We inspect crawl spaces, cable floors and dry air ducts for building owners, and we build our own field equipment.
We need a wheelless, jointed snake robot with a camera and lights in its nose, driven from outside over a tether.

1. Quantity: 10 robots a year, at a direct cost of at most €8,000 each.
2. Lying straight, it passes a round opening of 65 mm. It is at most 1.55 m long and weighs at most 2.5 kg without its tether.
3. It can turn back on itself in a passage 250 mm wide.
4. It travels by waves of its body, sideways or up and down, with two full waves along its length. A wave takes 2 s, with the joints swinging 45° each side of straight.
5. From lying flat it raises its camera to 0.4 m above the floor and holds it there for 10 minutes. The nose carries a further 20 g sensor.
6. It runs from our field supply: 30 V, 20 A, with its own emergency stop. Average draw is about 45 W.
7. Our tether ends in a plug with an M16 × 1 coupling ring, two 20 A contacts for power and four 2 A contacts for RS-485 and video. The robot may roll over any number of times without winding the tether up.
8. It can be hauled back by the tether with 100 N.
9. It grips painted concrete and sheet steel, in dry, dusty spaces at 5 to 35 °C.
10. If someone bends a joint by hand with the power off, no wire or connector is damaged.
11. A faulty section is exchanged on site in 20 minutes with hand tools and no soldering.
12. We make it in our own small instrument workshop. One fitter assembles it, and moulds and special tools may cost €2,500 in all.

The designer's answer:

**What the passage and the raised camera ask of a joint**

The 250 mm passage sets the travel. Two joints that bend the same way, each through 90°, make the U-turn, so every joint gets ±90°. The wave sets the speed: 45° each side in 2 s peaks at 45 × π = 141° a second.

The lift sets the torque. I allow 0.12 kg a link and raise six links. Lying out straight they weigh 0.72 kg, centred about 0.27 m from the lifting axis, which takes 1.9 N m. The nose and its 20 g sensor, 0.04 kg at 0.53 m, add 0.2 N m. The joint must give 2.1 N m briefly. At 80° above the floor that falls to about 0.4 N m, which is what it must hold for minutes.

**Single axes, turned a quarter from one to the next**

A two-axis joint would halve the number of links. It needs two drives side by side, and two servos of 20 × 37 mm section have a diagonal of 54.5 mm, against 42 mm for one. Side by side their outputs are also parallel, so one of the two crossed axes would need a bevel gear or a linkage. One axis per module, each at right angles to the last, leaves the drive alone in its section.

Two waves with four joints to a wave, in each of two planes, make sixteen modules. Three to a wave would need only twelve, but the wave would be coarser and the lifted six would leave only half the body as a base.

**Buying the torque**

At ten robots a year, 160 gearboxes of our own would break the cost aim. I buy a standard 40 × 20 × 37 mm servo and keep its case, motor, gears and output. The 11 mN m motor through 375:1 at 70% gives 2.89 N m at 3.3 A, and 320° a second unloaded. A 305:1 set would give 2.35 N m, only a tenth above the lift.

The last wheel has a pitch radius of 8.5 mm, so its teeth carry 2.89 / 0.0085 = 340 N at the peak. They are hardened titanium, and the loaded gear pin sits in brass bushes.

The winding limits what lasts. At 0.9 A it loses about 1.8 W cold and 2.4 W hot, and the joint gives 0.79 N m. A timer on the controller lowers the current limit to that after 4 s at the peak. An aluminium back replaces the servo's plastic bottom and takes heat from the motor and its driver through soft pads.

**Two legs round the servo**

A single arm on the output is simpler. When the neck's weight acts across the axis, however, its 2.1 N m would fall on two output bearings 10.9 mm apart, with 193 N on each. A second leg on a 4 × 8 × 3 bearing in the back widens the span to 34.5 mm and cuts this to about 61 N.

The U-bracket is 7075-T6, with legs and plate 2.5 mm thick. It is milled from solid, because the plate thickens to 7 mm at the corners for its M3 threads, which bent sheet cannot give. The servo's horn lies in a fork and between two cheeks, which take the joint's torque. Its two M2 screws clamp it and take any pull along the leg, as the fork is open at its end.

**Why the axes stand 84 mm apart**

On-site exchange without soldering puts a plug in every joint between links, and the plug sets the pitch. At 90° the neighbour's cover reaches 27.5 mm toward the bracket's plate. Then come 7.5 mm for the leads to turn, 8 mm of plug, 6.5 mm of socket, 2 mm of board, 2.5 mm of plate, and the 30 mm that the servo reaches behind its axis. Without the room for the leads this already comes to 76.5 mm, so a pitch of 75 mm would leave them nowhere to turn.

**Thirty volts through every joint**

Sixteen motors at 8.4 V and 3.3 A take 444 W. On a shared 8.4 V line that is 53 A. At 30 V it is 15 A, or about 17 A with converter losses, so each servo gets its own converter. Cores of 1 mm² and 20 A contacts then suffice.

Three loose leads cross each joint between links in a 66 mm loop: supply, return, and a quad for RS-485 and video. They are tied to a printed nylon sheath on the servo and gripped by a silicone grommet in the plate. A link board behind each bracket's plate carries the socket and feeds the servo through a 2 A fuse.

**Bent by hand**

The covers meet just past 90° as a soft buffer. At 100° the pivot leg's edge meets a land on the back's heel, while the leads are still slack. At full motor torque the land takes 2.89 / 0.0113 = 256 N, and the pivot bearing about as much. That is above the bearing's static rating, so software must keep the motors off the stop; a hard push by hand can still dent the bearing.

**A skin that grips**

Each link wears a silicone cover, 55 mm across with a 1.4 mm wall, stretched over the plate's rim. The joints stay open: the spaces are dry, and bellows would fill the room that the plug and leads need.

**The tail: rolling and hauling**

A capsule slip ring with two 20 A and four 2 A circuits lets the body roll. It must not carry the pull. The M16 × 1 socket's flange therefore lies inside a cup-shaped swivel, which runs in two 25 × 32 × 4 bearings behind a snap ring. The ring's rotor floats in a soft bush. The 100 N goes through four M2 cap screws at 25 N each, then two M3 module screws at 50 N each.

**Making 10 robots**

Brackets, backs, head frame and tail housing are milled. The wire windows in the brackets' plates have 2.1 mm corners, for a 4 mm cutter. Posts, sleeves, tail cap and swivel are turned. Sheaths, post caps and bezel are printed from nylon powder and need no tools. Grommets and pads are cut from sheet. Only the two kinds of cover need moulds.

**Assembly and exchange**

The fitter stacks the three boards and the motor, slides them into the servo case and closes it with the back and four long screws. The servo goes on its bracket with two M3 screws at the bottom of hollow posts, then the sheath and the cover follow. Links are hung from tail to head. Each joint between links is closed by a pivot screw, a centre screw, two arm screws and the trunk's plug; the first joint has a second plug. A link comes off the same way at both its ends, with no tie cut. The head's leads are tied to the last link, so these two come off together.

**Check against the brief**

1. Cost: not costed; a priced parts list must be set against the €8,000 before release. The bought servo, the tool-free printed parts and the repeated module serve it.
2. Opening, length, mass: met, at 55 mm, 1.39 m and an estimated 1.95 kg.
3. Passage: missed on the move. Like joints are 168 mm apart, so the U-turn itself takes 168 + 55 = 223 mm and fits. While the bend passes on from joint to joint, it widens to 168 × 1.41 + 55 = 292 mm. A pitch of 68 mm would cure this, at 136 × 1.41 + 55 = 247 mm, but the plug asks for 76.5 mm even without room for its leads. So I ask the buyer: may the robot back out of passages under 300 mm instead of turning in them?
4. Waves: speed met. At lasting torque a joint still turns about 230° a second against 141°. Travel on real floors is to be tested.
5. Camera height: met, about 0.5 m with the neck at 80° and the head bent level, provided that the links on the floor lie in a curve; a straight body would roll over. The 10-minute hold is to be tested, as the lasting torque is an estimate. The 20 g is in the torque sum. The nose would otherwise have no fixing for the sensor, so the head frame's outer face has two M2 threads for its foot, 7 mm behind the light board and clear of lens and lamps. To pass the 65 mm opening, the sensor may stand 9 mm above that face at the frame's width of 21 mm. Its size is not given, so this is to be checked on the sensor itself.
6. Supply: met, at 17 A with every motor at its peak. The 45 W average is to be tested.
7. Tether: met for thread, contacts and free rolling.
8. Hauling: to be tested on the whole chain, also round corners with the power off, as the shorted motors then resist the pull. The screw loads are low. But a link caught square to the pull puts 100 × 0.084 = 8.4 N m on its joint, against the motor's peak of 2.89 N m, so gear teeth and stop must first be worked out for that.
9. Grip and dust: to be tested. The joints have no seals. Heat: at 35 °C and 0.9 A the winding reaches about 35 + 2.4 × 30 = 107 °C. The 30 K/W is an estimate, to be measured in a closed servo and set against the motor's limit.
10. Bending by hand: not yet shown. Between links the stop acts before the leads pull taut, but a hand can load it beyond the motor's 256 N. Its land meets the leg over only about 1.5 × 1 mm, so land and bearing must be sized for a hand's push. The head's joint has no pivot leg and so no such stop: to be tested, and given one if its leads pull taut.
11. Exchange: met for tools and soldering. The 20 minutes are to be tested.
12. Workshop: two moulds, not costed; their quotes must be compared with the €2,500 before they are ordered.

These weak spots stay open. Seven links held out straight need 2.8 N m, too near the estimated peak to count on, so the controller must lift six at most; eight would need 3.6 N m. Heavy lifts must be slow and end within 4 s. There are no brakes, so a raised neck can sink when the power is cut, and a hand may lie under its 0.76 kg. So each controller is built to short its motor whenever the supply fails; that makes the joints stiffer to bend by hand, and how far it slows the neck has to be tested. If it can still hurt a hand, the lifting joints need brakes. From a tight coil, one joint moved alone can drive links into each other, so the controller must open the coil first.

design.py (build123d, millimetres) builds the pieces and their assembly, and ends with product, the parts list, where each made piece names the folder of its shop programs. Its other words: bodies: what moves as one, the first standing still; joins: how the copies of a body hold; joints: a tree, each at 0 in the pose drawn; couples: gears, screws, belts and cables; cables: drawn only; order: each copy with the way it comes from, and how far; show: about six seconds of the product at work; in_place: wound, tied or threaded where it sits; yearly: how many are made in a year; spec: the ratings, loads, sizes and flows of such a product; drives: what moves each axis; tools: tool points with their payload. Part 1 of 3:

FILE: design.py
import math

from build123d import *


# A module's own frame: origin on its axis, x along the spine toward the head, z along the axis toward the output arm.
# A bracket, with its cover, has its origin on the axis of the module behind it.

# ---- chain
PITCH = 84  # axis to axis
SWING = 90  # each way from straight
HEADING = 126  # of the tail link on the floor
ANGLES = [84, 0, 69, 0, 67, 0, -88, 0, 88, 82, -20, -9, -7, 0, -8, -40]  # of each axis from straight, tail first
ROLLS = [90, -90, -90, 90, -90, -90, 90, 90, 90, 90, -90, 90, -90, 90, 90]  # from each module to the next
ROOT = 10  # the link that carries the neck
PRESS = 0.012  # of a bearing in its seat; shoulders carry the thrust
LEAD_IN, CUTTER_R = 0.3, 2.1  # chamfers at fits; inside corners that a 4 mm cutter leaves

# ---- servo case
SERVO_NOSE, SERVO_TAIL, SERVO_W = 10, 30, 20  # ahead of the axis, behind it, across
SERVO_L, SERVO_MID = SERVO_NOSE + SERVO_TAIL, (SERVO_NOSE - SERVO_TAIL) / 2
CASE_WALL, CASE_R = 1.2, 1
CASE_Z, DECK_Z, ROOF_Z = -13.2, 7, 17  # parting to the back, parting to the gear cover, top
DECK_T, ROOF_T = 1.6, 1.6
BOSS_D, BOSS_Z, PIN_RIB_W = 13, 18.6, 7  # collar round the output, and the rib behind it that seats the gear pins
CORNER_IN, CORNER_R = 2.5, 2.2  # case screws from the sides, and their bosses
CORNERS = [(x, y) for x in (CORNER_IN - SERVO_TAIL, SERVO_NOSE - CORNER_IN) for y in (CORNER_IN - SERVO_W / 2, SERVO_W / 2 - CORNER_IN)]
CASE_PILOTS, CASE_PILOT_D, CASE_PILOT_H = [CORNERS[0], CORNERS[3]], 3.2, 1
COVER_PILOT_D = 3  # the two that set the gear cover
CASE_THREAD = 7
DOME_D, DOME_Z = 5.4, (8.5, 9.9)  # bridge over the motor's pinion that carries the rear pin

# ---- gear train, 375 : 1; module, pinion teeth and wheel teeth of each stage
STAGES = [(0.25, 10, 58), (0.2, 14, 76), (0.4, 10, 35), (0.5, 10, 34)]
SHIFT, BACKLASH = 0.4, 0.04
CENTRES = [m * (pinion + wheel) / 2 for m, pinion, wheel in STAGES]
FRONT_PIN_X = -CENTRES[3]
REAR_PIN_X = FRONT_PIN_X - CENTRES[2]
MOTOR_X = FRONT_PIN_X - CENTRES[0]
WHEEL_Z = [(7.1, 8.4), (8.5, 9.7), (13.4, 15.2), (9.9, 13.2)]  # faces of each stage's wheel
PINION_Z = [(7, 8.4), (7.05, 9.8), (13.2, 15.3), (9.9, 13.4)]  # and of its pinion
PIN_D, PIN_PLAY, PIN_TOP, FRONT_PIN_L, REAR_PIN_L = 2, 0.04, 17.6, 12, 9
BUSH_D, UPPER_BUSH_L = 4, 2.4  # a brass bush at each end of the front pin spreads its 480 N at stall over the plastic
CUP_D = 8  # hub of the second gear
OUTPUT_ROOM_D = 17.9  # the gear cover's wall is hollowed round the output wheel
SHAFT_D, SHOULDER_D = 6, 6.8
OUTPUT_BEARING = (6, 10, 2.5)
SPLINE_D, SPLINE_ROOT, SPLINE_TEETH, SPLINE_TOP, SPLINE_THREAD = 5.9, 5.3, 24, 22.4, 7
MAGNET_D, MAGNET_H, MAGNET_Z = 5, 2.5, 2.8
MOTOR_D, MOTOR_L, MOTOR_NOSE_D, MOTOR_NOSE_L, ROTOR_D, MOTOR_SHAFT_D = 17, 18.5, 4, 1.2, 12.6, 1.5
MOTOR_Z = DECK_Z - DECK_T - MOTOR_L
MOTOR_TAGS, MOTOR_TAG_D, MOTOR_TAG_HOLE = [(MOTOR_X, -6.2), (MOTOR_X, 6.2)], 0.8, 1.1

# ---- boards
BOARD_HALF, BOARD_FRONT, BOARD_NOTCH_R, BOARD_R = 8.3, 8.3, 2.7, 0.6
CONTROLLER_REAR, CONTROLLER_T, CONTROLLER_TOP = -22, 1, -13.5  # it lies below the parting, so that the case doesn't pinch its tab
CONTROLLER_Z = CONTROLLER_TOP - CONTROLLER_T
CASE_ROOM_X = MOTOR_X + MOTOR_D / 2 - 2  # rear wall of the case's room for the boards
STACK_PLAY, STACK_T, POWER_Z, SENSOR_Z = 0.15, 0.8, -4.8, 0  # the case's walls centre the two upper boards, and the encoder with them
TAB_X, TAB_L, TAB_Y = -4, 14, 16.3
BUS_X, BUS_Y, BUS_PITCH, BUS_HOLE, BUS_PIN = -2, 13.3, 2, 0.8, 0.5  # legs of the connector, two rows of two
BUS_PINS = [(BUS_X + i * BUS_PITCH / 2, BUS_Y + j * BUS_PITCH / 2) for i in (-1, 1) for j in (-1, 1)]
BUS_L, BUS_W, BUS_H, BUS_WALL, BUS_DEPTH, BUS_GRIP = 7, 6, 5, 0.6, 4.5, 2.5  # its mouth faces aft, below the post; the plug's head stands out by the last
BUS_MOUTH, BUS_Z = TAB_X - TAB_L / 2, CONTROLLER_TOP + BUS_H / 2
POWER_PINS, POWER_PIN_D, POWER_HOLE = [(-8 + 2 * i, 6.8) for i in range(3)], 0.6, 0.85  # motor rail, ground, bus plus
SIGNAL_PINS, SIGNAL_PIN_D, SIGNAL_HOLE = [(7, i * 1.27) for i in range(-2, 3)], 0.4, 0.65  # 3.3 V, ground, two data lines, reset
STRIP_H, SPACER_FOOT, PIN_OUT = 1.5, 0.8, 0.7  # plastic bars of a pin strip; a spacer's feet, which bridge the solder; leads beyond a board
PAD_T, PAD_FRONT = 4, -10  # soft gap filler between board and back, thick enough to take the bridge
WASHER_D, WASHER_T, WASHER_HOLE = 16.6, 0.5, 1.2  # insulates the motor's end from the board, and leads its heat into the back
COIL_AT, COIL_H, COIL_PAD_W, COIL_PAD_T = (-4, -3.8), 7, 7, 2  # the power board's inductor, and the gap filler that leads its heat down to the controller

# ---- servo back
BACK_Z, HEEL_Z, HEEL_X = -20, -21.5, -13
POCKET_Z, POCKET_R, PAD_Z, PAD_R = -16.4, 1.1, -18.2, 2.6
POCKET_REAR = CONTROLLER_REAR - 0.5  # behind it the back stays solid, under the motor's end
LEDGE_AT, COPPER_CLEAR = (1, -7.3), 1  # the controller rests on its tab and on a ledge in the opposite corner; its copper keeps clear of both
WELL_Z, WELL_R, PIVOT_BOSS_D = -18.8, 1.6, 10.6  # the pocket is deeper round the pivot's boss
SCREW_SEAT_Z, SCREW_NOTCH_R = -17.8, 2.3
HEEL_HALF = SERVO_W / 2 - CORNER_IN - SCREW_NOTCH_R
STOP_ANGLE, STOP_LAND = 100, 1.5  # from straight to where the pivot leg meets the heel, buffered by the covers and with the trunk still slack; width of the land
PILOT_SEAT_D, PILOT_SEAT_Z = CASE_PILOT_D + 0.1, CASE_Z - CASE_PILOT_H - 0.2
LUG_H, LUG_PLAY, LUG_KNEE, LUG_FOOT = 7.5, 0.1, 19, 12.5
GUARD_L, GUARD_Y, GUARD_T, GUARD_Z, GUARD_CHAMFER, TAB_PLAY = 17, 17.8, 1.2, (-17.2, -9.5), 1.5, 0.3
PIN_POCKET = (5.3, 5.3, -16)  # under the connector's legs: length, width, floor
CHANNEL_W = 4  # the open channel in the lug's flank
PIVOT_BEARING, PIVOT_LIP, PIVOT_LIP_D = (4, 8, 3), 0.6, 6.6
SLEEVE_FLANGE_D, SLEEVE_FLANGE_T, SLEEVE_D = 5, 0.5, PIVOT_BEARING[0] + PRESS / 2
PLUG_PRESS, PLUG_PLAY = 0.03, 0.1  # the foremost back has no bearing; a plug is pressed into its seat, and its nose fills the lip's hole
KEY_FLATS, KEY_PLAY, KEY_DEPTH = 3.2, 0.1, 0.7  # two flats on the sleeve's end lie in a groove of the pivot leg, which holds it against its screw
KEY_END, KEY_CUTTER_D = 2.5, 16  # where the groove runs out

# ---- lug posts
POST_D, POST_Y, POST_END = 13, 16.6, 9.5
LUG_HOLES = [(POST_Y, 0), (-POST_Y, 0)]
POST_BORE, POST_FLOOR = 11.8, 2.5
DOWEL_D, DOWEL_PLAY, DOWEL_IN = 6, 0.04, 1.2  # the post's spigot passes the lug and enters the plate
POST_CAP_T, POST_CAP_EDGE, POST_CAP_HOLE = 1, 0.5, 4.5  # the hole passes the key and keeps the screw captive
POST_CAP_IN, POST_CAP_WALL, POST_CAP_PLAY = 2, 1, 0.2  # its glued skirt
POST_TOP = POST_END - POST_CAP_T + SERVO_TAIL - LUG_H

# ---- U-bracket
OCTAGON, PLATE_T = 46, 2.5
PLATE_X = PITCH - SERVO_TAIL  # the face that carries the next servo
CORNER_T, CORNER_Z, INNER_R = 7, 13.5, 2  # reinforced corners
WEB, WEB_R, WEB_T = (33, 23), 6.2, 1.2  # the plate is thinned from behind
WEB_HOLE = (30, 18)  # lightens it further, and clears the link board's solder joints
LEG_T, LEG_R, LEG_KNEE, LEG_ROOT_R = 2.5, 7, 34, 5.5
LEG_HALF = OCTAGON / 2 * math.tan(math.radians(22.5))
PIVOT_Z, ARM_LEG_Z = -OCTAGON / 2 + LEG_T, 19  # inner faces of the legs
ARM_Z = ARM_LEG_Z + LEG_T
PRONG_X, CHEEK_X, ARM_PLAY = -1.5, (12, 17.5), 0.05  # the fork holds the arm's hub and two cheeks its tip, so that they carry the torque
PIVOT_HOLE, PIVOT_SINK = 2.7, 5.6
LEG_SLOT_W, LEG_SLOT_END, PIVOT_SLOT_X, ARM_SLOT_X = 8.2, 40, 9, 22  # lighten the legs under the cover
WINDOW, WINDOW_AT = (7, 6.5), (10.3, 15.3)  # one for the trunk and one for the servo's tap; a module fits both ways round
WINDOWS = [(s * WINDOW_AT[0], s * WINDOW_AT[1]) for s in (1, -1)]
SLIT_W = 4  # from each window to the rim, so that a link's harness is laid in from the side
GROMMET_T, GROMMET_SQUEEZE, GROMMET_SLIT = 4, 0.5, 0.3
DOWEL_SEATS, DOWEL_SEAT = [(0, POST_Y), (0, -POST_Y)], 1.5  # places and depth
SHEATH_SCREW_Y, SHEATH_SCREW_Z = 5.5, 20.6
SHEATH_HOLES = [(a * SHEATH_SCREW_Z, b * SHEATH_SCREW_Y) for a in (1, -1) for b in (1, -1)]

# ---- output arm
ARM_R, ARM_TIP_R, ARM_T, ARM_HUB_D = 6, 3.5, 2.5, 9
ARM_HOLES = [8.5, 11.5, 14.5, 17.5]
ARM_SCREWS = [ARM_HOLES[0], ARM_HOLES[-1]]
FORK_R = ARM_HUB_D / 2 + ARM_PLAY

# ---- wire sheath
SHEATH_T, SHEATH_PLAY, SHEATH_LOW, SHEATH_FOOT_T, SHEATH_FOOT_W = 1, 0.2, 7, 2.5, 17
APRON_Z, APRON_W = -8, 18  # keeps the harness off the servo's nose
APRON_HOLES, APRON_HOLE_D = [(3, 3), (-3, 3)], 2
APRON_SLOTS, APRON_SLOT = [(6.5, -1), (-6.5, -1)], (10, 1)
NOSE_SEAM_Z, NOSE_SEAM = 9, (0.8, 0.2)  # across the nose, above the apron's root: width, depth
SADDLE_X, SADDLE_L, SADDLE_Z = 0.5, 5, (8.6, 15.2)  # a tie holds the leads to it before they cross the joint

# ---- link board, behind each bracket's plate: the trunk from the link behind is plugged in, and the servo's tap branches off behind a fuse
# Its own x is the bracket's y, and its parts face aft.
LINK_BOARD, LINK_BOARD_T, LINK_BOARD_BEVEL = (43.4, 16), 2, (6.2, 5.5)
LINK_SCREWS = [(19, 0), (-19, 0)]
LINK_AT, TRUNK_AT, QUAD_AT, TAP_AT, OUTLET_AT = -12, -2, 2, 7, 12.5  # along the board: socket, the trunk's power cores and its signal quad, tap, outlet
LINK_SOCKET, LINK_WALL, LINK_DEPTH, LINK_GRIP = (5.6, 15, 6.5), 0.6, 5, 8  # the plug goes in by the depth, and its head stands out by the grip
LINK_POWER_Y, LINK_POWER_PIN, LINK_POWER_HOLE = 4.5, 1.5, 1.8  # two power contacts; the four signal contacts between them are those of the bus connector
LATCH_W, LATCH_T, LATCH_GAP, LATCH_BARB, LATCH_RIB = 3, 0.8, 0.7, 0.6, 3.2  # a rocker on each end of the plug, pressed behind its rib to let go
CORE_HOLE, CORE_PITCH, QUAD_HOLE, QUAD_PITCH = 1.5, 4, 0.6, 1.6  # for the leads that are soldered in
OUTLET, OUTLET_DEPTH = (5, 8, 5), 4  # a six-way header of the bus connector's series, fitted on the first and the last board

# ---- grip cover, of Shore A 50; it stretches over its neighbours to go on or come off
COVER_D, COVER_CROWN_X = 55, 48
COVER_FRONT, COVER_FRONT_D, COVER_REAR = PITCH - 13, 52.6, 18
COVER_WALL, COVER_GRIP = 1.4, 1  # a collar inside is stretched over the plate's rim
LIP_D, LIP_T = 47.4, 1.2  # lies before the plate's corners
BEAD_H, BEAD_L, BEAD_W = 0.7, 2, 8  # snaps behind the plate, or behind the tail's cap
RIB_W, RIB_X, RIB_Y = 1.2, 26, 4.7  # two ribs stand on each leg
SCALLOP_R = 28.5  # leaves the joint free
TONGUE_R, TONGUE_D, TONGUE_HALF, TONGUE_HOLE = 8, 51.4, 12, 6.4
ARM_NOTCH_R = 5.2
SLOT_L, SLOT_W, SLOT_STEP, SLOT_X = 16, 2.4, 15, 47  # three on each side; the step is in degrees
SLOT_FLOOR = 25.4  # they pass the wall and leave the collar whole
VENT_L, VENT_X, SEAM_W, SEAM_DEPTH = 6, 64, 1.6, 0.5  # short slot and seam on each diagonal
POST_NOTCH, FRONT_NOTCH = (15, 7), (10, 3.5)  # width, depth

# ---- tail, on a bracket's frame
TAIL_COVER_X = 14.5
TAIL_X, TAIL_WALL, TAIL_R, TAIL_BOSS_R, TAIL_SHEATH_THREAD = 18.5, 1.6, 4.1, 2.2, 4
TAIL_CHANNEL_W, TAIL_CHANNEL_L = 9, 21  # the floor is open from its middle to the trunk's window, for the slip ring's leads
CAP_D, CAP_T, CAP_SPIGOT, CAP_PLAY, CAP_NOSE_D, CAP_END = 49, 1.5, 1, 0.1, 35.5, 7.3
CAP_BOSS_D, CAP_BOSS_X, RING_THREAD = 40, 13.5, 3.5  # takes the slip ring's screws
CAP_CIRCLE, CAP_THREAD = 44.6, 5  # four screws in the octagon's corners
TAIL_BEARING, TAIL_BEARING_X, CAP_LIP_D, BOND = (25, 32, 4), 8.5, 30.4, 0.02  # two take the tether's pull; their thin outer rings are set in retaining compound
RING_D, RING_L, RING_FLANGE_D, RING_FLANGE_T, RING_X, RING_CIRCLE = 22, 26, 39.6, 1.5, TAIL_X + CAP_SPIGOT, 36  # slip ring; its leads leave both end faces
RING_ROTOR_D, RING_ROTOR_L = 8, 4
RING_LEAD_PITCH, RING_LEAD_Z = 2.7, 11  # the stator's three leads, and where the middle one passes the first servo
DRIVE_T, DRIVE_SQUEEZE, DRIVE_X = 3, 0.4, 16  # the rotor floats in the swivel's bore, and is turned by a soft bush
SWIVEL_X, SWIVEL_FRONT, SWIVEL_D, SWIVEL_BORE, SWIVEL_FLOOR_X = -2, 19, 27, 20, 0  # a cup that stands well out of the cap, so that the rotor's leads have room
SWIVEL_FLATS, SWIVEL_FLATS_L = 24, 4  # for a spanner, while the socket's nut is tightened
CLIP_D, CLIP_T, CLIP_SLOT, CLIP_B, CLIP_GAP = 24.4, 1.2, 1.3, 2.15, 4  # snap ring SW 25, without lugs, so that it clears the bearing's outer ring
SOCKET_THREAD, SOCKET_FLATS, SOCKET_PLAY = (16, 1, 11), 15, 0.1  # M16 x 1 and its length, for the nut and for the coupling ring of the tether's plug
SOCKET_FLANGE, SOCKET_BACK, SOCKET_MOUTH, SOCKET_CUPS_X = (19, 2), (14, 3), (13, 9), 8.5  # diameter and length of each; the flange lies inside the swivel and takes the pull
SOCKET_POWER, SOCKET_POWER_D, SOCKET_QUAD, SOCKET_QUAD_D = [(2.3, 1.8), (-2.3, 1.8)], 2.4, (0, -2.6), 1  # contacts
SOCKET_NUT = (19, 2)  # across flats, thickness

# ---- head, on a bracket's frame
HEAD_X, HEAD_HALF, HEAD_LOW = (17.5, 30), 10.5, 12.4
CAMERA_W, CAMERA_L, CAMERA_SLOT, LENS_D, LENS_L = 10, 8, 10.4, 6, 3.5
CAMERA_X, BALUN_SLOT, RELIEF_D = HEAD_X[1] - CAMERA_L, 6.6, 2  # the slot narrows to two shoulders behind the camera
LENS_Z = ARM_LEG_Z - CAMERA_W / 2
BALUN = (2.6, 6, 7)
LIGHT_T, LIGHT_LOW, LIGHT_HOLE, LIGHT_SCREW_Y, LIGHT_SCREW_Z = 1, 8.6, 6.6, 7.8, 16.6
LIGHT_SCREWS = [(LIGHT_SCREW_Y, LIGHT_SCREW_Z), (-LIGHT_SCREW_Y, LIGHT_SCREW_Z)]
LIGHT_PADS, LIGHT_PAD_HOLE = [(y, 10.4) for y in (8.6, 7, -7, -8.6)], 0.7  # supply in, camera out
BEZEL_X, BEZEL_T, BEZEL_WALL, BEZEL_PLAY = 34.5, 1.7, 1, 0.2  # covers the light board and stands ahead of the lens
BEZEL_BOSS_D, BEZEL_SINK_D, LAMP_HOLE = 5.6, 4.4, 2.4
LAMPS = [(-4.8, 12.6), (-2.3, 19.4), (2.3, 19.4), (4.8, 12.6)]
TIE_AT, TIE_HOLE, TIE_W, TIE_T, TIE_HEAD = (19.8, 5.3), 2.2, 1.8, 0.8, (3.2, 3.2, 2.4)  # holds the supply lead to one cheek
PAYLOAD_HOLES, PAYLOAD_THREAD = [(23, 8.3), (23, -8.3)], 4  # M2 threads in the cheeks for a further sensor's foot, which lies between the output arm and the bezel

# ---- screws: thread, length, head diameter, head height, key; all that go into metal are set with medium threadlocker
CASE_SCREW = (2, 30, 3.8, 2, 1.5)
MODULE_SCREW = (3, 16, 5.5, 3, 2.5)
SMALL_SCREW = (2, 5, 3.8, 2, 1.5)
SHORT_SCREW = (2, 4, 3.8, 2, 1.5)
CENTRE_SCREW = (3, 6, 5.7, 1.65, 2)
ARM_SCREW = (2, 5, 4, 1.6, 2)
BEZEL_SCREW = (2, 6, 4, 1.6, 2)
PIVOT_SCREW = (2.5, 6, 5.6, 1.55, 1.5)
CLEAR = {2: 2.2, 3: 3.4}

# ---- harness
CORE_D, TAP_D = 2.2, 2  # fine strands in silicone. The trunk is three loose leads: 30 V of 1 mm2, a sleeved quad for RS-485 and video, and the return of 1 mm2. A tap has 30 V, return and RS-485
TRUNK_D, BEND = 4.8, 3  # round the three leads; the least bend radius, in diameters
PAIR_D, CAMERA_CABLE_D = 1.6, 0.8  # a twisted pair; the camera's two leads
TRUNK_GATE, TAP_GATE = (-WINDOW_AT[1], WINDOW_AT[0]), (WINDOW_AT[1], -WINDOW_AT[0])  # the windows, in the frame of the module that stands on them
SADDLE_Y = -(SERVO_W / 2 + SHEATH_PLAY + TIE_T + SHEATH_T)
# The trunk crosses each joint in a loop of 66 mm, the first servo's tap in one of 90 mm and the head's leads in one of 70 mm, enough for the whole swing. How a loop lies depends on how far
# the joint is bent, in steps of LOOP_STEP: lead-out, control points in the frame half-way between the two links, lead-in
LOOP_STEP, LOOP_SPREAD = 20, 3  # the trunk's leads lie so far apart along the joint's axis
TRUNK_LOOPS = {-4: (14, (21, 13, 6), (42, -4, 3), (36, -13, -9), (9, -9, -8), 9), -1: (24, (17, -9, 11), (3, 35, 3), (60, -9, 6), (21, 6, -21), 14),
               0: (23, (21, -12, 27), (-3, 42, 2), (57, -15, 16), (22, 18, -10), 15), 3: (13, (9, -29, 5), (19, -23, -2), (28, -14, -9), (18, -6, -3), 4),
               4: (9, (7, -29, 7), (21, -19, 0), (21, -8, -4), (18, -2, -2), 3)}
TAP_LOOP = (17, (10, -36, 11), (32, -13, 9), (29, -2, 12), (7, 4, 12), 10)
SUPPLY_LOOP, VIDEO_LOOP = (17, (5, -6, -3), (66, -22, 14), (27, 48, -15), 22), (19, (23, -14, -22), (69, -13, 28), (14, 40, 10), 20)

LOW = (Align.CENTER, Align.CENTER, Align.MIN)


def level(z):
    return Plane.XY.offset(z)


def across(x):
    """The plane square to the spine at x; a sketch on it is drawn in y and z."""
    return Plane.YZ.offset(x)


def rods(points, d, z0, z1, mode=Mode.ADD):
    """Cylinders along z, added to or cut from the part that is being built."""
    with Locations(*[(x, y, z0) for x, y in points]):
        Cylinder(d / 2, z1 - z0, align=LOW, mode=mode)


def bars(points, d, x0, x1, mode=Mode.ADD):
    """Cylinders along x at (y, z)."""
    with Locations(*[((x0 + x1) / 2, y, z) for y, z in points]):
        Cylinder(d / 2, x1 - x0, rotation=(0, 90, 0), mode=mode)


def on_circle(d, count, start):
    return [(d / 2 * math.cos(math.radians(start + 360 * i / count)), d / 2 * math.sin(math.radians(start + 360 * i / count))) for i in range(count)]


def grid(x, y, pitch, rows=2):
    """Two columns of contacts about (x, y)."""
    return [(x + i * pitch / 2, y + ((rows - 1) / 2 - j) * pitch) for i in (-1, 1) for j in range(rows)]


def octagon(flats):
    with BuildSketch() as outline:
        RegularPolygon(flats / 2, 8, major_radius=False, rotation=22.5)
    return outline.sketch


def tangent_point(radius, point):
    """Where the line from point touches a circle about the origin, on the counterclockwise side."""
    turn = math.atan2(point[1], point[0]) + math.acos(radius / math.hypot(*point))
    return radius * math.cos(turn), radius * math.sin(turn)


def teardrop(radius, x, half):
    """A round end about the origin that widens to twice half at x."""
    tx, ty = tangent_point(radius, (x, half))
    with BuildSketch() as outline:
        with BuildLine():
            Polyline((tx, ty), (x, half), (x, -half), (tx, -ty))
            ThreePointArc((tx, -ty), (-radius, 0), (tx, ty))
        make_face()
    return outline.sketch


def turned(profile):
    """A half section of (radius, z) points, ready to be revolved about z."""
    with BuildSketch(Plane.XZ) as section:
        Polygon(*profile, align=None)
    return section.sketch


def servo_outline():
    with BuildSketch() as outline:
        with Locations((SERVO_MID, 0)):
            RectangleRounded(SERVO_L, SERVO_W, CASE_R)
    return outline.sketch


def collar_outline(play=0.0):
    """The gear cover's collar with its rib."""
    with BuildSketch() as outline:
        Circle(BOSS_D / 2 + play)
        with Locations((REAR_PIN_X / 2, 0)):
            SlotCenterToCenter(-REAR_PIN_X, PIN_RIB_W + 2 * play)
    return outline.sketch


def notched(rear, front, half, notch, corner):
    """A rectangle inside the servo that keeps clear of the case screws by the radius notch."""
    with BuildSketch() as outline:
        with Locations(((rear + front) / 2, 0)):
            Rectangle(front - rear, 2 * half)
        for x, y in CORNERS:
            with Locations((x + math.copysign(notch, x), y + math.copysign(notch, y))):
                RectangleRounded(4 * notch, 4 * notch, notch, mode=Mode.SUBTRACT)
        if corner:
            fillet([v for v in outline.vertices() if min(abs(abs(v.Y) - half), abs(v.X - rear), abs(v.X - front)) < 1e-6], corner)
    return outline.sketch


# ---------------------------------------------------------------- made pieces


def bracket_plan():
    """Legs and plate as seen along the axis."""
    floor = PLATE_X - PLATE_T
    tx, ty = tangent_point(LEG_R, (LEG_KNEE, LEG_HALF))
    side = [(tx, ty), (LEG_KNEE, LEG_HALF), (floor, LEG_HALF), (floor, OCTAGON / 2), (PLATE_X, OCTAGON / 2)]
    with BuildSketch() as plan:
        with BuildLine():
            Polyline(*side, *[(x, -y) for x, y in reversed(side)])
            ThreePointArc((tx, -ty), (-LEG_R, 0), (tx, ty))
        make_face()
        fillet([v for v in plan.vertices() if abs(v.X - floor) < 1e-6 and abs(v.Y) < OCTAGON / 4], LEG_ROOT_R)
    return plan.sketch


def arm_outline(play=0.0):
    tip, r, tip_r = ARM_HOLES[-1], ARM_R + play, ARM_TIP_R + play
    lean = math.asin((r - tip_r) / tip)
    hub, end = (r * math.sin(lean), r * math.cos(lean)), (tip + tip_r * math.sin(lean), tip_r * math.cos(lean))
    with BuildSketch() as outline:
        with BuildLine():
            Line(hub, end)
            ThreePointArc(end, (tip + tip_r, 0), (end[0], -end[1]))
            Line((end[0], -end[1]), (hub[0], -hub[1]))
            ThreePointArc((hub[0], -hub[1]), (-r, 0), hub)
        make_face()
    return outline.sketch


def fork_slot():
    with BuildSketch() as slot:
        with Locations((-LEG_R / 2, 0)):
            SlotCenterToCenter(LEG_R, 2 * FORK_R)
    return slot.sketch


def leg_slot(start):
    with BuildSketch() as slot:
        with Locations(((start + LEG_SLOT_END) / 2, 0)):
            SlotOverall(LEG_SLOT_END - start, LEG_SLOT_W)
    return slot.sketch


def web_outline(size=WEB):
    with BuildSketch() as outline:
        RectangleRounded(*size, WEB_R)
    return outline.sketch


def web_pocket():
    with BuildPart() as pocket:
        extrude(across(PLATE_X - WEB_T) * web_outline(), amount=-PLATE_T)
        fillet(pocket.faces().sort_by(Axis.X)[-1].edges(), INNER_R)
    return pocket.part


def slits():
    """From the outer corner of each window, square to the rim."""
    with BuildSketch() as pair:
        with PolarLocations(0, len(WINDOWS)):
            with Locations(Location(WINDOW_AT, 45)):
                Rectangle(OCTAGON / 4, SLIT_W, align=(Align.MIN, Align.CENTER))
    return pair.sketch


def make_u_bracket():
    root, floor = PLATE_X - CORNER_T, PLATE_X - PLATE_T
    with BuildPart() as bracket:
        with BuildSketch(across(-LEG_R)):
            add(octagon(OCTAGON))
        extrude(amount=PLATE_X + LEG_R)
        extrude(bracket_plan(), amount=OCTAGON, both=True, mode=Mode.INTERSECT)
        with BuildSketch(Plane.XZ) as throat:
            Polygon((-2 * LEG_R, PIVOT_Z), (root, PIVOT_Z), (root, -CORNER_Z), (floor, -CORNER_Z), (floor, CORNER_Z), (root, CORNER_Z), (root, ARM_LEG_Z), (-2 * LEG_R, ARM_LEG_Z), align=None)
            fillet([v for v in throat.vertices() if v.X > root + 1 or (v.X > 0 and abs(v.Y) > CORNER_Z + 1)], INNER_R)
        extrude(amount=OCTAGON, both=True, mode=Mode.SUBTRACT)
        add(web_pocket(), mode=Mode.SUBTRACT)
        with BuildSketch(level(ARM_Z)):  # the arm's leg lies lower than the rim, but for the two cheeks
            for start, end in ((-LEG_R, CHEEK_X[0]), (CHEEK_X[1], root)):
                with Locations((start, 0)):
                    Rectangle(end - start, OCTAGON, align=(Align.MIN, Align.CENTER))
            add(arm_outline(ARM_PLAY))
        extrude(amount=LEG_T, dir=(0, 0, 1), mode=Mode.SUBTRACT)
        with Locations((PRONG_X, 0, 0)):  # and ends in a fork
            Box(LEG_R, OCTAGON, OCTAGON, align=(Align.MAX, Align.CENTER, Align.MIN), mode=Mode.SUBTRACT)
        extrude(fork_slot(), amount=OCTAGON, mode=Mode.SUBTRACT)
        extrude(leg_slot(ARM_SLOT_X), amount=OCTAGON, mode=Mode.SUBTRACT)
        extrude(leg_slot(PIVOT_SLOT_X), amount=-OCTAGON, mode=Mode.SUBTRACT)
        rods([(x, 0) for x in ARM_SCREWS], ARM_SCREW[0], 0, OCTAGON, Mode.SUBTRACT)
        with Locations(Plane((0, 0, -OCTAGON / 2), z_dir=(0, 0, -1))):
            CounterSinkHole(PIVOT_HOLE / 2, PIVOT_SINK / 2, depth=LEG_T + 1, counter_sink_angle=90)
        with BuildSketch(Plane.XZ):  # the sleeve's groove is open to the leg's tip
            with Locations((KEY_END - LEG_R, PIVOT_Z - KEY_DEPTH + KEY_CUTTER_D / 2)):
                SlotCenterToCenter(2 * LEG_R, KEY_CUTTER_D)
        extrude(amount=(KEY_FLATS + KEY_PLAY) / 2, both=True, mode=Mode.SUBTRACT)
        module_face(CORNER_T + INNER_R)
        extrude(across(PLATE_X) * slits(), amount=-CORNER_T, mode=Mode.SUBTRACT)
        bars(LINK_SCREWS, SHORT_SCREW[0], floor, PLATE_X, Mode.SUBTRACT)
    return bracket.part


def module_face(sheath_depth):
    """What every module bolts to: two dowel seats with M3 threads, two harness windows, the sheath's M2 holes and the hole in the web."""
    bars(DOWEL_SEATS, MODULE_SCREW[0], PLATE_X - CORNER_T - INNER_R, PLATE_X, Mode.SUBTRACT)
    with Locations(*[Plane((PLATE_X, y, z), z_dir=(1, 0, 0)) for y, z in DOWEL_SEATS]):
        CounterSinkHole(DOWEL_D / 2, DOWEL_D / 2 + LEAD_IN, depth=DOWEL_SEAT, counter_sink_angle=90)
    bars(SHEATH_HOLES, SMALL_SCREW[0], PLATE_X - sheath_depth, PLATE_X, Mode.SUBTRACT)
    extrude(across(PLATE_X) * windows(), amount=-CORNER_T - INNER_R, mode=Mode.SUBTRACT)
    mouths = faces().filter_by(Axis.X).sort_by(Axis.X)[-1].inner_wires()
    chamfer([edge for window in WINDOWS for edge in mouths.sort_by_distance((PLATE_X, *window))[0].edges()], LEAD_IN)  # leads the grommets in
    extrude(across(PLATE_X) * web_outline(WEB_HOLE), amount=-PLATE_T, mode=Mode.SUBTRACT)


def windows():
    with BuildSketch() as pair:
        with Locations(*WINDOWS):
            RectangleRounded(*WINDOW, CUTTER_R)
    return pair.sketch


def slit_grommet(bore):
    """Opens at its slit to take the lead, and grips it once it is pressed into a window."""
    with BuildPart() as grommet:
        with BuildSketch():
            RectangleRounded(WINDOW[0] + GROMMET_SQUEEZE, WINDOW[1] + GROMMET_SQUEEZE, CUTTER_R + GROMMET_SQUEEZE / 2)
            Circle(bore / 2, mode=Mode.SUBTRACT)
            Rectangle(WINDOW[0], GROMMET_SLIT, align=(Align.MAX, Align.CENTER), mode=Mode.SUBTRACT)
        extrude(amount=GROMMET_T)
    return grommet.part


def make_grommet():
    return slit_grommet(TRUNK_D)


def make_tap_grommet():
    return slit_grommet(TAP_D)


def lug_section():
    """Both lugs and the back between them, as seen along the spine."""
    r = POST_D / 2
    knee = math.atan2(CASE_Z, LUG_KNEE - POST_Y) + math.acos(r / math.hypot(CASE_Z, LUG_KNEE - POST_Y))
    touch = (POST_Y + r * math.cos(knee), r * math.sin(knee))
    with BuildSketch() as section:
        with BuildLine():
            Polyline(touch, (LUG_KNEE, CASE_Z), (LUG_FOOT, BACK_Z), (0, BACK_Z), (0, CASE_Z), (SERVO_W / 2 + LUG_PLAY, CASE_Z), (POST_Y - r, 0))
            ThreePointArc((POST_Y - r, 0), (POST_Y, r), touch)
        make_face()
        mirror(about=Plane.YZ)
    return section.sketch


def back_pocket(rear=POCKET_REAR):
    return notched(rear, SERVO_NOSE - CASE_WALL, SERVO_W / 2 - CASE_WALL, CORNER_R, POCKET_R)


def motor_recess():
    return back_pocket(CASE_WALL - SERVO_TAIL)


def parts_pocket():
    """Room for the parts under the controller: the pocket less the ledge."""
    x, y = LEDGE_AT
    with BuildSketch() as pocket:
        add(back_pocket())
        with Locations((x, y)):
            RectangleRounded(SERVO_W, SERVO_W, BOARD_R / 2, align=(Align.MIN, Align.MAX), mode=Mode.SUBTRACT)
        fillet([pocket.vertices().sort_by_distance(corner)[0] for corner in ((x, CASE_WALL - SERVO_W / 2), (CORNERS[2][0] - CORNER_R, y))], POCKET_R)
    return pocket.sketch


def pad_pocket():
    with BuildSketch() as pocket:
        with Locations((POCKET_REAR, 0)):
            RectangleRounded(PAD_FRONT + WELL_R + PAD_R - POCKET_REAR, SERVO_W - 2 * CASE_WALL, PAD_R, align=(Align.MIN, Align.CENTER))
    return pocket.sketch


def back_well():
    with BuildSketch() as well:
        with Locations((PAD_FRONT, 0)):
            Rectangle(LEDGE_AT[0] - PAD_FRONT, SERVO_W - 2 * CASE_WALL, align=(Align.MIN, Align.CENTER))
        Circle(PIVOT_BOSS_D / 2, mode=Mode.SUBTRACT)
        fillet([v for v in well.vertices() if v.X > 0 or abs(v.Y) > 1], WELL_R)
    return well.sketch


def back_plan():
    """The back with its lugs and the connector's guard, as seen along the axis."""
    half, lug, reach = SERVO_W / 2, LUG_H - SERVO_TAIL, POST_Y + POST_D / 2
    g0, g1 = TAB_X - GUARD_L / 2, TAB_X + GUARD_L / 2
    with BuildSketch() as plan:
        Polygon((-SERVO_TAIL, -reach), (lug, -reach), (lug, -half), (SERVO_NOSE, -half), (SERVO_NOSE, half), (g1, half), (g1, GUARD_Y), (g0, GUARD_Y), (g0, half), (lug, half), (lug, reach), (-SERVO_TAIL, reach), align=None)
        fillet([v for v in plan.vertices() if abs(abs(v.Y) - half) < 1e-6 and v.X < SERVO_NOSE - 1], CUTTER_R)
        fillet([v for v in plan.vertices() if v.X > SERVO_NOSE - 1e-6], CASE_R)
    return plan.sketch


def tab_pocket():
    """Room for the controller's tab, open aft for the plug."""
    inside = GUARD_Y - GUARD_T
    with BuildSketch() as pocket:
        with Locations((TAB_X, inside)):
            RectangleRounded(TAB_L + 2 * TAB_PLAY, SERVO_W / 2 + 2, POCKET_R, align=(Align.CENTER, Align.MAX))
            RectangleRounded(TAB_L, inside - SERVO_W / 2, POCKET_R, align=(Align.MAX, Align.MAX))
    return pocket.sketch


def pin_pocket():
    with BuildSketch() as pocket:
        with Locations((BUS_X, BUS_Y)):
            RectangleRounded(*PIN_POCKET[:2], WELL_R)
    return pocket.sketch


def screw_notches():
    with BuildSketch() as notches:
        for x, y in CORNERS:
            with Locations((x + math.copysign(SCREW_NOTCH_R, x), y)):
                SlotCenterToCenter(2 * SCREW_NOTCH_R, 2 * SCREW_NOTCH_R)
            if x > 0:
                with Locations((x + SCREW_NOTCH_R, y + math.copysign(SCREW_NOTCH_R, y))):
                    RectangleRounded(4 * SCREW_NOTCH_R, 4 * SCREW_NOTCH_R, SCREW_NOTCH_R)
    return notches.sketch


def heel_outline():
    """The heel ends in a bar across the back, with a land at each end that the pivot leg's edge meets flat."""
    half, (tx, ty) = SERVO_W / 2, tangent_point(LEG_R, (LEG_KNEE, LEG_HALF))
    normal = math.atan2(ty, tx) + math.radians(STOP_ANGLE)
    land = [((LEG_R - y * math.sin(normal)) / math.cos(normal), y) for y in (half - STOP_LAND, half)]
    side = [*land, (HEEL_X, half), (HEEL_X, HEEL_HALF), (-SERVO_TAIL, HEEL_HALF)]
    with BuildSketch() as outline:
        Polygon(*side, *[(x, -y) for x, y in reversed(side)], align=None)
        fillet([outline.vertices().sort_by_distance((HEEL_X, y))[0] for y in (HEEL_HALF, -HEEL_HALF)], CUTTER_R)
    return outline.sketch


def make_servo_back():
    half = SERVO_W / 2
    with BuildPart() as back:
        extrude(level(BACK_Z) * back_plan(), amount=CASE_Z - BACK_Z)
        with BuildSketch(across(-SERVO_TAIL)):  # the lugs' flanks
            Rectangle(2 * OCTAGON, 2 * OCTAGON)
            add(lug_section(), mode=Mode.SUBTRACT)
        extrude(amount=LUG_H + CUTTER_R, mode=Mode.SUBTRACT)
        extrude(across(-SERVO_TAIL) * lug_section(), amount=LUG_H)
        extrude(level(HEEL_Z) * heel_outline(), amount=BACK_Z - HEEL_Z)
        with Locations((TAB_X, GUARD_Y, CASE_Z)):  # the guard's wall
            Box(GUARD_L, GUARD_T, GUARD_Z[1] - CASE_Z, align=(Align.CENTER, Align.MAX, Align.MIN))
        with BuildSketch(across(TAB_X)):  # and its underside
            Polygon((half, BACK_Z), (GUARD_Y, BACK_Z), (GUARD_Y, GUARD_Z[0] + GUARD_CHAMFER), (GUARD_Y - GUARD_CHAMFER, GUARD_Z[0]), (half, GUARD_Z[0]), align=None)
        extrude(amount=GUARD_L / 2 + CUTTER_R, both=True, mode=Mode.SUBTRACT)
        for room, floor in ((motor_recess(), CONTROLLER_TOP), (back_pocket(), CONTROLLER_Z), (tab_pocket(), CONTROLLER_Z), (parts_pocket(), POCKET_Z), (pad_pocket(), PAD_Z),
                            (back_well(), WELL_Z), (pin_pocket(), PIN_POCKET[2])):
            extrude(level(CASE_Z) * room, amount=floor - CASE_Z, mode=Mode.SUBTRACT)
        with Locations((0, 0, POCKET_Z)):  # seat of the 4 x 8 x 3 bearing
            CounterSinkHole((PIVOT_BEARING[1] - PRESS) / 2, PIVOT_BEARING[1] / 2 + LEAD_IN, depth=PIVOT_BEARING[2], counter_sink_angle=90)
        rods([(0, 0)], PIVOT_LIP_D, HEEL_Z, POCKET_Z, Mode.SUBTRACT)
        rods(CORNERS, CLEAR[2], HEEL_Z, CASE_Z, Mode.SUBTRACT)
        rods(CASE_PILOTS, PILOT_SEAT_D, PILOT_SEAT_Z, CASE_Z, Mode.SUBTRACT)
        extrude(level(SCREW_SEAT_Z) * screw_notches(), amount=HEEL_Z - SCREW_SEAT_Z, mode=Mode.SUBTRACT)
        bars(LUG_HOLES, DOWEL_D, -SERVO_TAIL, 0, Mode.SUBTRACT)
        with BuildSketch(across(-SERVO_TAIL)):  # harness channel in one lug's flank
            with Locations((TAP_GATE[0] + CHANNEL_W, TAP_GATE[1])):
                SlotCenterToCenter(2 * CHANNEL_W, CHANNEL_W)
        extrude(amount=LUG_H, mode=Mode.SUBTRACT)
    return back.part


def post_profile():
    """(radius, z) of the post's outside; its shoulder lies on z = 0."""
    r, pin, low = POST_D / 2, (DOWEL_D - DOWEL_PLAY) / 2, -LUG_H - DOWEL_IN
    return [(pin - LEAD_IN, low), (pin, low + LEAD_IN), (pin, 0), (r - LEAD_IN, 0), (r, LEAD_IN), (r, POST_TOP)]


def make_lug_post():
    outside = post_profile()
    with BuildPart() as post:
        revolve(turned([(0, outside[0][1]), *outside, (0, POST_TOP)]), Axis.Z)
        with Locations((0, 0, POST_TOP)):
            CounterBoreHole(CLEAR[3] / 2, POST_BORE / 2, POST_TOP - POST_FLOOR)
    return post.part


def make_post_cap():
    skirt = (POST_BORE - POST_CAP_PLAY) / 2
    with BuildPart() as cap:
        rods([(0, 0)], POST_D, 0, POST_CAP_T)
        rods([(0, 0)], 2 * skirt, -POST_CAP_IN, 0)
        chamfer(cap.faces().sort_by(Axis.Z)[-1].edges(), POST_CAP_EDGE)
        chamfer(cap.faces().sort_by(Axis.Z)[0].edges(), LEAD_IN)
        rods([(0, 0)], 2 * (skirt - POST_CAP_WALL), -POST_CAP_IN, 0, Mode.SUBTRACT)
        rods([(0, 0)], POST_CAP_HOLE, 0, POST_CAP_T, Mode.SUBTRACT)
    return cap.part


def sleeve_profile():
    r, end, seat = SLEEVE_D / 2, PIVOT_Z - KEY_DEPTH, BACK_Z + PIVOT_LIP + PIVOT_BEARING[2]
    return [(r - 0.15, end), (r, end + 0.15), (r, seat), (SLEEVE_FLANGE_D / 2, seat), (SLEEVE_FLANGE_D / 2, seat + SLEEVE_FLANGE_T)]


def make_pivot_sleeve():
    outside, bore = sleeve_profile(), PIVOT_SCREW[0] / 2
    with BuildPart() as sleeve:
        revolve(turned([(bore, outside[0][1]), *outside, (bore, outside[-1][1])]), Axis.Z)
        with Locations(*[(0, side * (KEY_FLATS + SLEEVE_D) / 2, PIVOT_Z + KEY_PLAY) for side in (1, -1)]):
            Box(2 * SLEEVE_D, SLEEVE_D, 2 * KEY_DEPTH, align=(Align.CENTER, Align.CENTER, Align.MAX), mode=Mode.SUBTRACT)
    return sleeve.part


def plug_profile():
    """(radius, z) of the pivot plug's outside, from its nose."""
    nose, r, seat = (PIVOT_LIP_D - PLUG_PLAY) / 2, (PIVOT_BEARING[1] - PRESS + PLUG_PRESS) / 2, BACK_Z + PIVOT_LIP
    return [(nose - 0.15, BACK_Z), (nose, BACK_Z + 0.15), (nose, seat), (r - LEAD_IN, seat), (r, seat + LEAD_IN), (r, POCKET_Z)]


def make_pivot_plug():
    with BuildPart() as plug:
        revolve(turned([(0, BACK_Z), *plug_profile(), (0, POCKET_Z)]), Axis.Z)
    return plug.part


def barrel(inset=0.0):
    """Half section of the cover's outside, to be revolved about x: two arcs that meet level at the crown."""
    crown = (COVER_CROWN_X, COVER_D / 2 - inset)
    rear, front = (-TONGUE_R - 1, TONGUE_D / 2 - inset), (COVER_FRONT, COVER_FRONT_D / 2 - inset)
    with BuildSketch() as section:
        with BuildLine():
            TangentArc(crown, rear, tangent=(-1, 0))
            TangentArc(crown, front, tangent=(1, 0))
            Polyline(rear, (rear[0], 0), (COVER_FRONT, 0), front)
        make_face()
    return section.sketch


def cover_seams():
    """A shallow groove along each diagonal."""
    with BuildPart() as seams:
        with BuildSketch():
            with Locations((-TONGUE_R, 0)):
                Rectangle(COVER_FRONT + TONGUE_R, COVER_D, align=(Align.MIN, Align.MIN))
            add(barrel(SEAM_DEPTH), mode=Mode.SUBTRACT)
        extrude(amount=SEAM_W / 2, both=True)
    return [seams.part.rotate(Axis.X, 45 + 90 * i) for i in range(4)]


def cover_slot(x, length):
    with BuildSketch() as slot:
        with Locations((x, 0)):
            SlotOverall(length, SLOT_W)
    return slot.sketch


def rim_notch(width, depth):
    with BuildSketch() as notch:
        with Locations((COVER_FRONT + depth, 0)):
            RectangleRounded(4 * depth, width, min(depth, width / 2) - 0.5)
    return notch.sketch


def outward(turn):
    return Plane.XY.rotated((turn, 0, 0))


def cover_hollow(rear, arm_leg, bead_at, pad_to=None):
    """The room inside a cover. It leaves the collar with its lip, two ribs on each leg, two beads behind the edge bead_at and, up to pad_to, a pad on the pivot leg."""
    flat, behind, (edge_x, edge_y) = (OCTAGON - COVER_GRIP) / 2, PLATE_X - PLATE_T, bead_at
    with BuildPart() as hollow:
        revolve(barrel(COVER_WALL), Axis.X)
        bars([(0, 0)], COVER_D, behind, PLATE_X + LIP_T, Mode.SUBTRACT)
        extrude(across(behind) * octagon(2 * flat), amount=PLATE_T)
        bars([(0, 0)], LIP_D, PLATE_X, PLATE_X + LIP_T)
        with BuildSketch(across(max(rear, RIB_X))):
            for y in (RIB_Y, -RIB_Y):
                with Locations((y, arm_leg)):
                    Rectangle(RIB_W, COVER_D, align=(Align.CENTER, Align.MIN))
                with Locations((y, -OCTAGON / 2)):
                    Rectangle(RIB_W, COVER_D, align=(Align.CENTER, Align.MAX))
        extrude(amount=PLATE_X - CORNER_T - max(rear, RIB_X), mode=Mode.SUBTRACT)
        if pad_to:
            with Locations((rear, 0, -OCTAGON / 2)):
                Box(pad_to - rear, COVER_D, COVER_D, align=(Align.MIN, Align.CENTER, Align.MAX), mode=Mode.SUBTRACT)
        with BuildSketch():
            Polygon((edge_x, COVER_D), (edge_x - BEAD_L, COVER_D), (edge_x - BEAD_L, edge_y), (edge_x - BEAD_H, edge_y - BEAD_H), (edge_x, edge_y - BEAD_H), align=None)
            mirror(about=Plane.XZ)
        extrude(amount=BEAD_W / 2, both=True, dir=(0, 0, 1), mode=Mode.SUBTRACT)
    return hollow.part


def cover_shell(rear, hollow):
    """Barrel, seams and hollow that both kinds of cover share, built into the current part."""
    revolve(barrel(), Axis.X)
    split(bisect_by=across(rear), keep=Keep.TOP)
    add(cover_seams(), mode=Mode.SUBTRACT)
    add(hollow, mode=Mode.SUBTRACT)


def cover_openings():
    for i in range(4):
        for turn in (-SLOT_STEP, 0, SLOT_STEP):
            extrude(outward(90 * i + turn).offset(SLOT_FLOOR) * cover_slot(SLOT_X, SLOT_L), amount=COVER_D, mode=Mode.SUBTRACT)
        extrude(outward(90 * i) * rim_notch(*(FRONT_NOTCH if i % 2 else POST_NOTCH)), amount=COVER_D, mode=Mode.SUBTRACT)
        extrude(outward(90 * i + 45) * cover_slot(VENT_X, VENT_L), amount=COVER_D, mode=Mode.SUBTRACT)


def cover_relief():
    """What is cut from the rear so that the joint swings: a scallop each side, which leaves the tongue over the pivot leg."""
    with BuildPart() as relief:
        with Locations((COVER_REAR, 0, 0)):
            Box(PITCH / 2, 2 * COVER_D, 2 * COVER_D, align=(Align.MAX, Align.CENTER, Align.CENTER))
        Cylinder(SCALLOP_R, 2 * COVER_D, rotation=(90, 0, 0))
        extrude(level(-OCTAGON / 2) * teardrop(TONGUE_R, COVER_REAR, TONGUE_HALF), amount=COVER_D, dir=(0, 0, -1), mode=Mode.SUBTRACT)
    return relief.part


def grip_hollow():
    return cover_hollow(-TONGUE_R - 1, ARM_Z, (PLATE_X - PLATE_T, (OCTAGON - COVER_GRIP) / 2), COVER_REAR)


def tail_hollow():
    return cover_hollow(TAIL_X, OCTAGON / 2, (TAIL_X - CAP_T, CAP_D / 2))

def make_grip_cover():
    hollow = grip_hollow()
    with BuildPart() as cover:
        cover_shell(-TONGUE_R - 1, hollow)
        add(cover_relief(), mode=Mode.SUBTRACT)
        rods([(0, 0)], TONGUE_HOLE, -COVER_D, 0, Mode.SUBTRACT)
        rods([(COVER_REAR, 0)], 2 * ARM_NOTCH_R, 0, COVER_D, Mode.SUBTRACT)
        cover_openings()
    return cover.part


def make_tail_cover():
    hollow = tail_hollow()
    with BuildPart() as cover:
        cover_shell(TAIL_COVER_X, hollow)
        cover_openings()
    return cover.part


def make_wire_sheath():
    inner, under, nose = SERVO_W / 2 + SHEATH_PLAY, ROOF_Z + SHEATH_PLAY, SERVO_NOSE + SHEATH_PLAY
    outer, top = inner + SHEATH_T, under + SHEATH_T
    with BuildPart() as sheath:
        with Locations((-SERVO_TAIL, 0, SHEATH_LOW)):
            Box(SERVO_TAIL + nose + SHEATH_T, 2 * outer, top - SHEATH_LOW, align=(Align.MIN, Align.CENTER, Align.MIN))
        fillet([e for e in sheath.edges() if e.center().X > 1 - SERVO_TAIL and e.center().Z > SHEATH_LOW + 1], SHEATH_T)
        with BuildSketch(across(nose)) as apron:
            with Locations((0, APRON_Z)):
                Rectangle(APRON_W, SHEATH_LOW - APRON_Z, align=(Align.CENTER, Align.MIN))
            fillet(apron.vertices().group_by(Axis.Y)[0], 3)
            with Locations(*APRON_HOLES):
                Circle(APRON_HOLE_D / 2, mode=Mode.SUBTRACT)
            with Locations(*APRON_SLOTS):
                SlotOverall(*APRON_SLOT, rotation=90, mode=Mode.SUBTRACT)
        extrude(amount=SHEATH_T)
        with Locations((nose + SHEATH_T, 0, NOSE_SEAM_Z)):
            Box(NOSE_SEAM[1], APRON_W, NOSE_SEAM[0], align=(Align.MAX, Align.CENTER, Align.MIN), mode=Mode.SUBTRACT)
        with Locations((SADDLE_X, SADDLE_Y, SADDLE_Z[0])):
            Box(SADDLE_L, -SADDLE_Y - inner, SADDLE_Z[1] - SADDLE_Z[0], align=(Align.CENTER, Align.MIN, Align.MIN))
        with BuildSketch(across(-SERVO_TAIL)) as foot:
            with Locations((0, under)):
                Rectangle(SHEATH_FOOT_W, OCTAGON / 2 - SHEATH_PLAY - under, align=(Align.CENTER, Align.MIN))
            fillet(foot.vertices().group_by(Axis.Y)[-1], 2)
        extrude(amount=SHEATH_FOOT_T)
        with Locations((-SERVO_TAIL, 0, under)):
            Box(SERVO_TAIL + nose, 2 * inner, SERVO_W, align=(Align.MIN, Align.CENTER, Align.MAX), mode=Mode.SUBTRACT)
        with BuildSketch(across(SADDLE_X)):  # the tie passes behind the saddle
            with Locations((-inner, SHEATH_LOW)):
                Rectangle(2 * SHEATH_T, SADDLE_Z[1] + 2 * TIE_T - SHEATH_LOW, align=(Align.MAX, Align.MIN))
            with Locations((SADDLE_Y, SADDLE_Z[0])):
                Rectangle(SHEATH_T, SADDLE_Z[1] - SADDLE_Z[0], align=(Align.MIN, Align.MIN), mode=Mode.SUBTRACT)
        extrude(amount=TIE_W / 2 + SHEATH_PLAY, both=True, mode=Mode.SUBTRACT)
        extrude(level(ROOF_Z) * collar_outline(LEAD_IN), amount=top - ROOF_Z, mode=Mode.SUBTRACT)
        bars([(s * SHEATH_SCREW_Y, SHEATH_SCREW_Z) for s in (1, -1)], CLEAR[2], -SERVO_TAIL, SHEATH_FOOT_T - SERVO_TAIL, Mode.SUBTRACT)
    return sheath.part


def make_thermal_pad():
    """Fills the pocket under the motor and the bridge."""
    with BuildPart() as pad:
        with BuildSketch():
            with Locations((CONTROLLER_REAR, 0)):
                RectangleRounded(PAD_FRONT - CONTROLLER_REAR, 2 * BOARD_HALF, PAD_R, align=(Align.MIN, Align.CENTER))
        extrude(amount=PAD_T)
    return pad.part


def make_motor_washer():
    with BuildPart() as washer:
        rods([(0, 0)], WASHER_D, 0, WASHER_T)
        rods([(x - MOTOR_X, y) for x, y in MOTOR_TAGS], WASHER_HOLE, 0, WASHER_T, Mode.SUBTRACT)
    return washer.part


def make_coil_pad():
    with BuildPart() as pad:
        Box(COIL_PAD_W, COIL_PAD_W, COIL_PAD_T, align=LOW)
    return pad.part


def controller_outline():
    with BuildSketch() as outline:
        add(notched(CONTROLLER_REAR, BOARD_FRONT, BOARD_HALF, BOARD_NOTCH_R, 0))
        with Locations((TAB_X, 0)):
            Rectangle(TAB_L, TAB_Y, align=(Align.CENTER, Align.MIN))
        fillet([v for v in outline.vertices() if v.X < CONTROLLER_REAR + 1e-6 or (v.Y > BOARD_HALF - 1e-6 and abs(abs(v.X - TAB_X) - TAB_L / 2) < 1e-6)], BOARD_R)
    return outline.sketch


def case_room(play=0.0):
    return notched(CASE_ROOM_X + play, SERVO_NOSE - CASE_WALL - play, SERVO_W / 2 - CASE_WALL - play, CORNER_R + play, 0)


def stack_outline():
    """Fills the case on every side, with a horn each side of the motor."""
    with BuildSketch() as outline:
        add(case_room(STACK_PLAY))
        with Locations((MOTOR_X, 0)):
            Circle(MOTOR_D / 2 + TAB_PLAY, mode=Mode.SUBTRACT)
        fillet(outline.vertices().group_by(Axis.X)[0], BOARD_R)
    return outline.sketch


def stack_holes(thickness):
    rods(POWER_PINS, POWER_HOLE, 0, thickness, Mode.SUBTRACT)
    rods(SIGNAL_PINS, SIGNAL_HOLE, 0, thickness, Mode.SUBTRACT)


def make_controller_board():
    with BuildPart() as board:
        extrude(controller_outline(), amount=CONTROLLER_T)
        stack_holes(CONTROLLER_T)
        rods(BUS_PINS, BUS_HOLE, 0, CONTROLLER_T, Mode.SUBTRACT)
        rods(MOTOR_TAGS, MOTOR_TAG_HOLE, 0, CONTROLLER_T, Mode.SUBTRACT)
    return board.part


def make_power_board():
    with BuildPart() as board:
        extrude(stack_outline(), amount=STACK_T)
        stack_holes(STACK_T)
    return board.part


def make_sensor_board():
    with BuildPart() as board:
        extrude(stack_outline(), amount=STACK_T)
        stack_holes(STACK_T)
    return board.part


LINK_POWER_PINS, LINK_SIGNAL_PINS = [(LINK_AT, s * LINK_POWER_Y) for s in (1, -1)], grid(LINK_AT, 0, BUS_PITCH)
CORE_PADS, QUAD_PADS, TAP_PADS = [(TRUNK_AT, s * CORE_PITCH / 2) for s in (1, -1)], grid(QUAD_AT, 0, QUAD_PITCH), grid(TAP_AT, 0, QUAD_PITCH)
OUTLET_PINS = grid(OUTLET_AT, 0, BUS_PITCH, rows=3)


def make_link_board():
    """Its ends lie on the plate, and are bevelled to clear the sheath's screws."""
    (x, y), (along, inward) = (size / 2 for size in LINK_BOARD), LINK_BOARD_BEVEL
    half = [(x - along, -y), (x, inward - y), (x, y - inward), (x - along, y)]
    with BuildPart() as board:
        with BuildSketch() as outline:
            Polygon(*half, *[(-u, -v) for u, v in half], align=None)
            fillet(outline.vertices(), CUTTER_R)
        extrude(amount=LINK_BOARD_T)
        for points, d in ((LINK_SCREWS, CLEAR[2]), (LINK_POWER_PINS, LINK_POWER_HOLE), (LINK_SIGNAL_PINS + OUTLET_PINS, BUS_HOLE), (CORE_PADS, CORE_HOLE), (QUAD_PADS + TAP_PADS, QUAD_HOLE)):
            rods(points, d, 0, LINK_BOARD_T, Mode.SUBTRACT)
    return board.part


def light_outline(play=0.0):
    with BuildSketch() as outline:
        with Locations((0, (LIGHT_LOW + ARM_Z) / 2)):
            RectangleRounded(2 * (HEAD_HALF + play), ARM_Z - LIGHT_LOW + 2 * play, CUTTER_R + play)
    return outline.sketch


def make_light_board():
    with BuildPart() as board:
        extrude(light_outline(), amount=LIGHT_T)
        rods([(0, LENS_Z)], LIGHT_HOLE, 0, LIGHT_T, Mode.SUBTRACT)
        rods(LIGHT_SCREWS, CLEAR[2], 0, LIGHT_T, Mode.SUBTRACT)
        rods(LIGHT_PADS, LIGHT_PAD_HOLE, 0, LIGHT_T, Mode.SUBTRACT)
    return board.part


def make_bezel():
    """A tray over the light board. It stands on the board round the two screws, and has a flared hole for the lens and for each lamp."""
    depth = BEZEL_X - HEAD_X[1]
    with BuildPart() as bezel:
        extrude(light_outline(BEZEL_PLAY + BEZEL_WALL), amount=depth)
        fillet(bezel.faces().sort_by(Axis.Z)[-1].edges(), BEZEL_WALL)
        extrude(light_outline(BEZEL_PLAY), amount=depth - BEZEL_T, mode=Mode.SUBTRACT)
        rods(LIGHT_SCREWS, BEZEL_BOSS_D, LIGHT_T, depth - BEZEL_T)
        with Locations(*[(y, z, depth) for y, z in LIGHT_SCREWS]):
            CounterBoreHole(CLEAR[2] / 2 + 0.1, BEZEL_SINK_D / 2, BEZEL_T)
        for d, points in ((LIGHT_HOLE, [(0, LENS_Z)]), (LAMP_HOLE, LAMPS)):
            with Locations(*[(y, z, depth) for y, z in points]):
                CounterSinkHole(d / 2, d / 2 + LEAD_IN, counter_sink_angle=60)
    return bezel.part


def head_plan():
    with BuildSketch() as plan:
        Polygon((0, -LEG_R), (HEAD_X[0], -HEAD_HALF), (HEAD_X[1], -HEAD_HALF), (HEAD_X[1], HEAD_HALF), (HEAD_X[0], HEAD_HALF), (0, LEG_R), align=None)
        Circle(FORK_R, mode=Mode.SUBTRACT)
    return plan.sketch
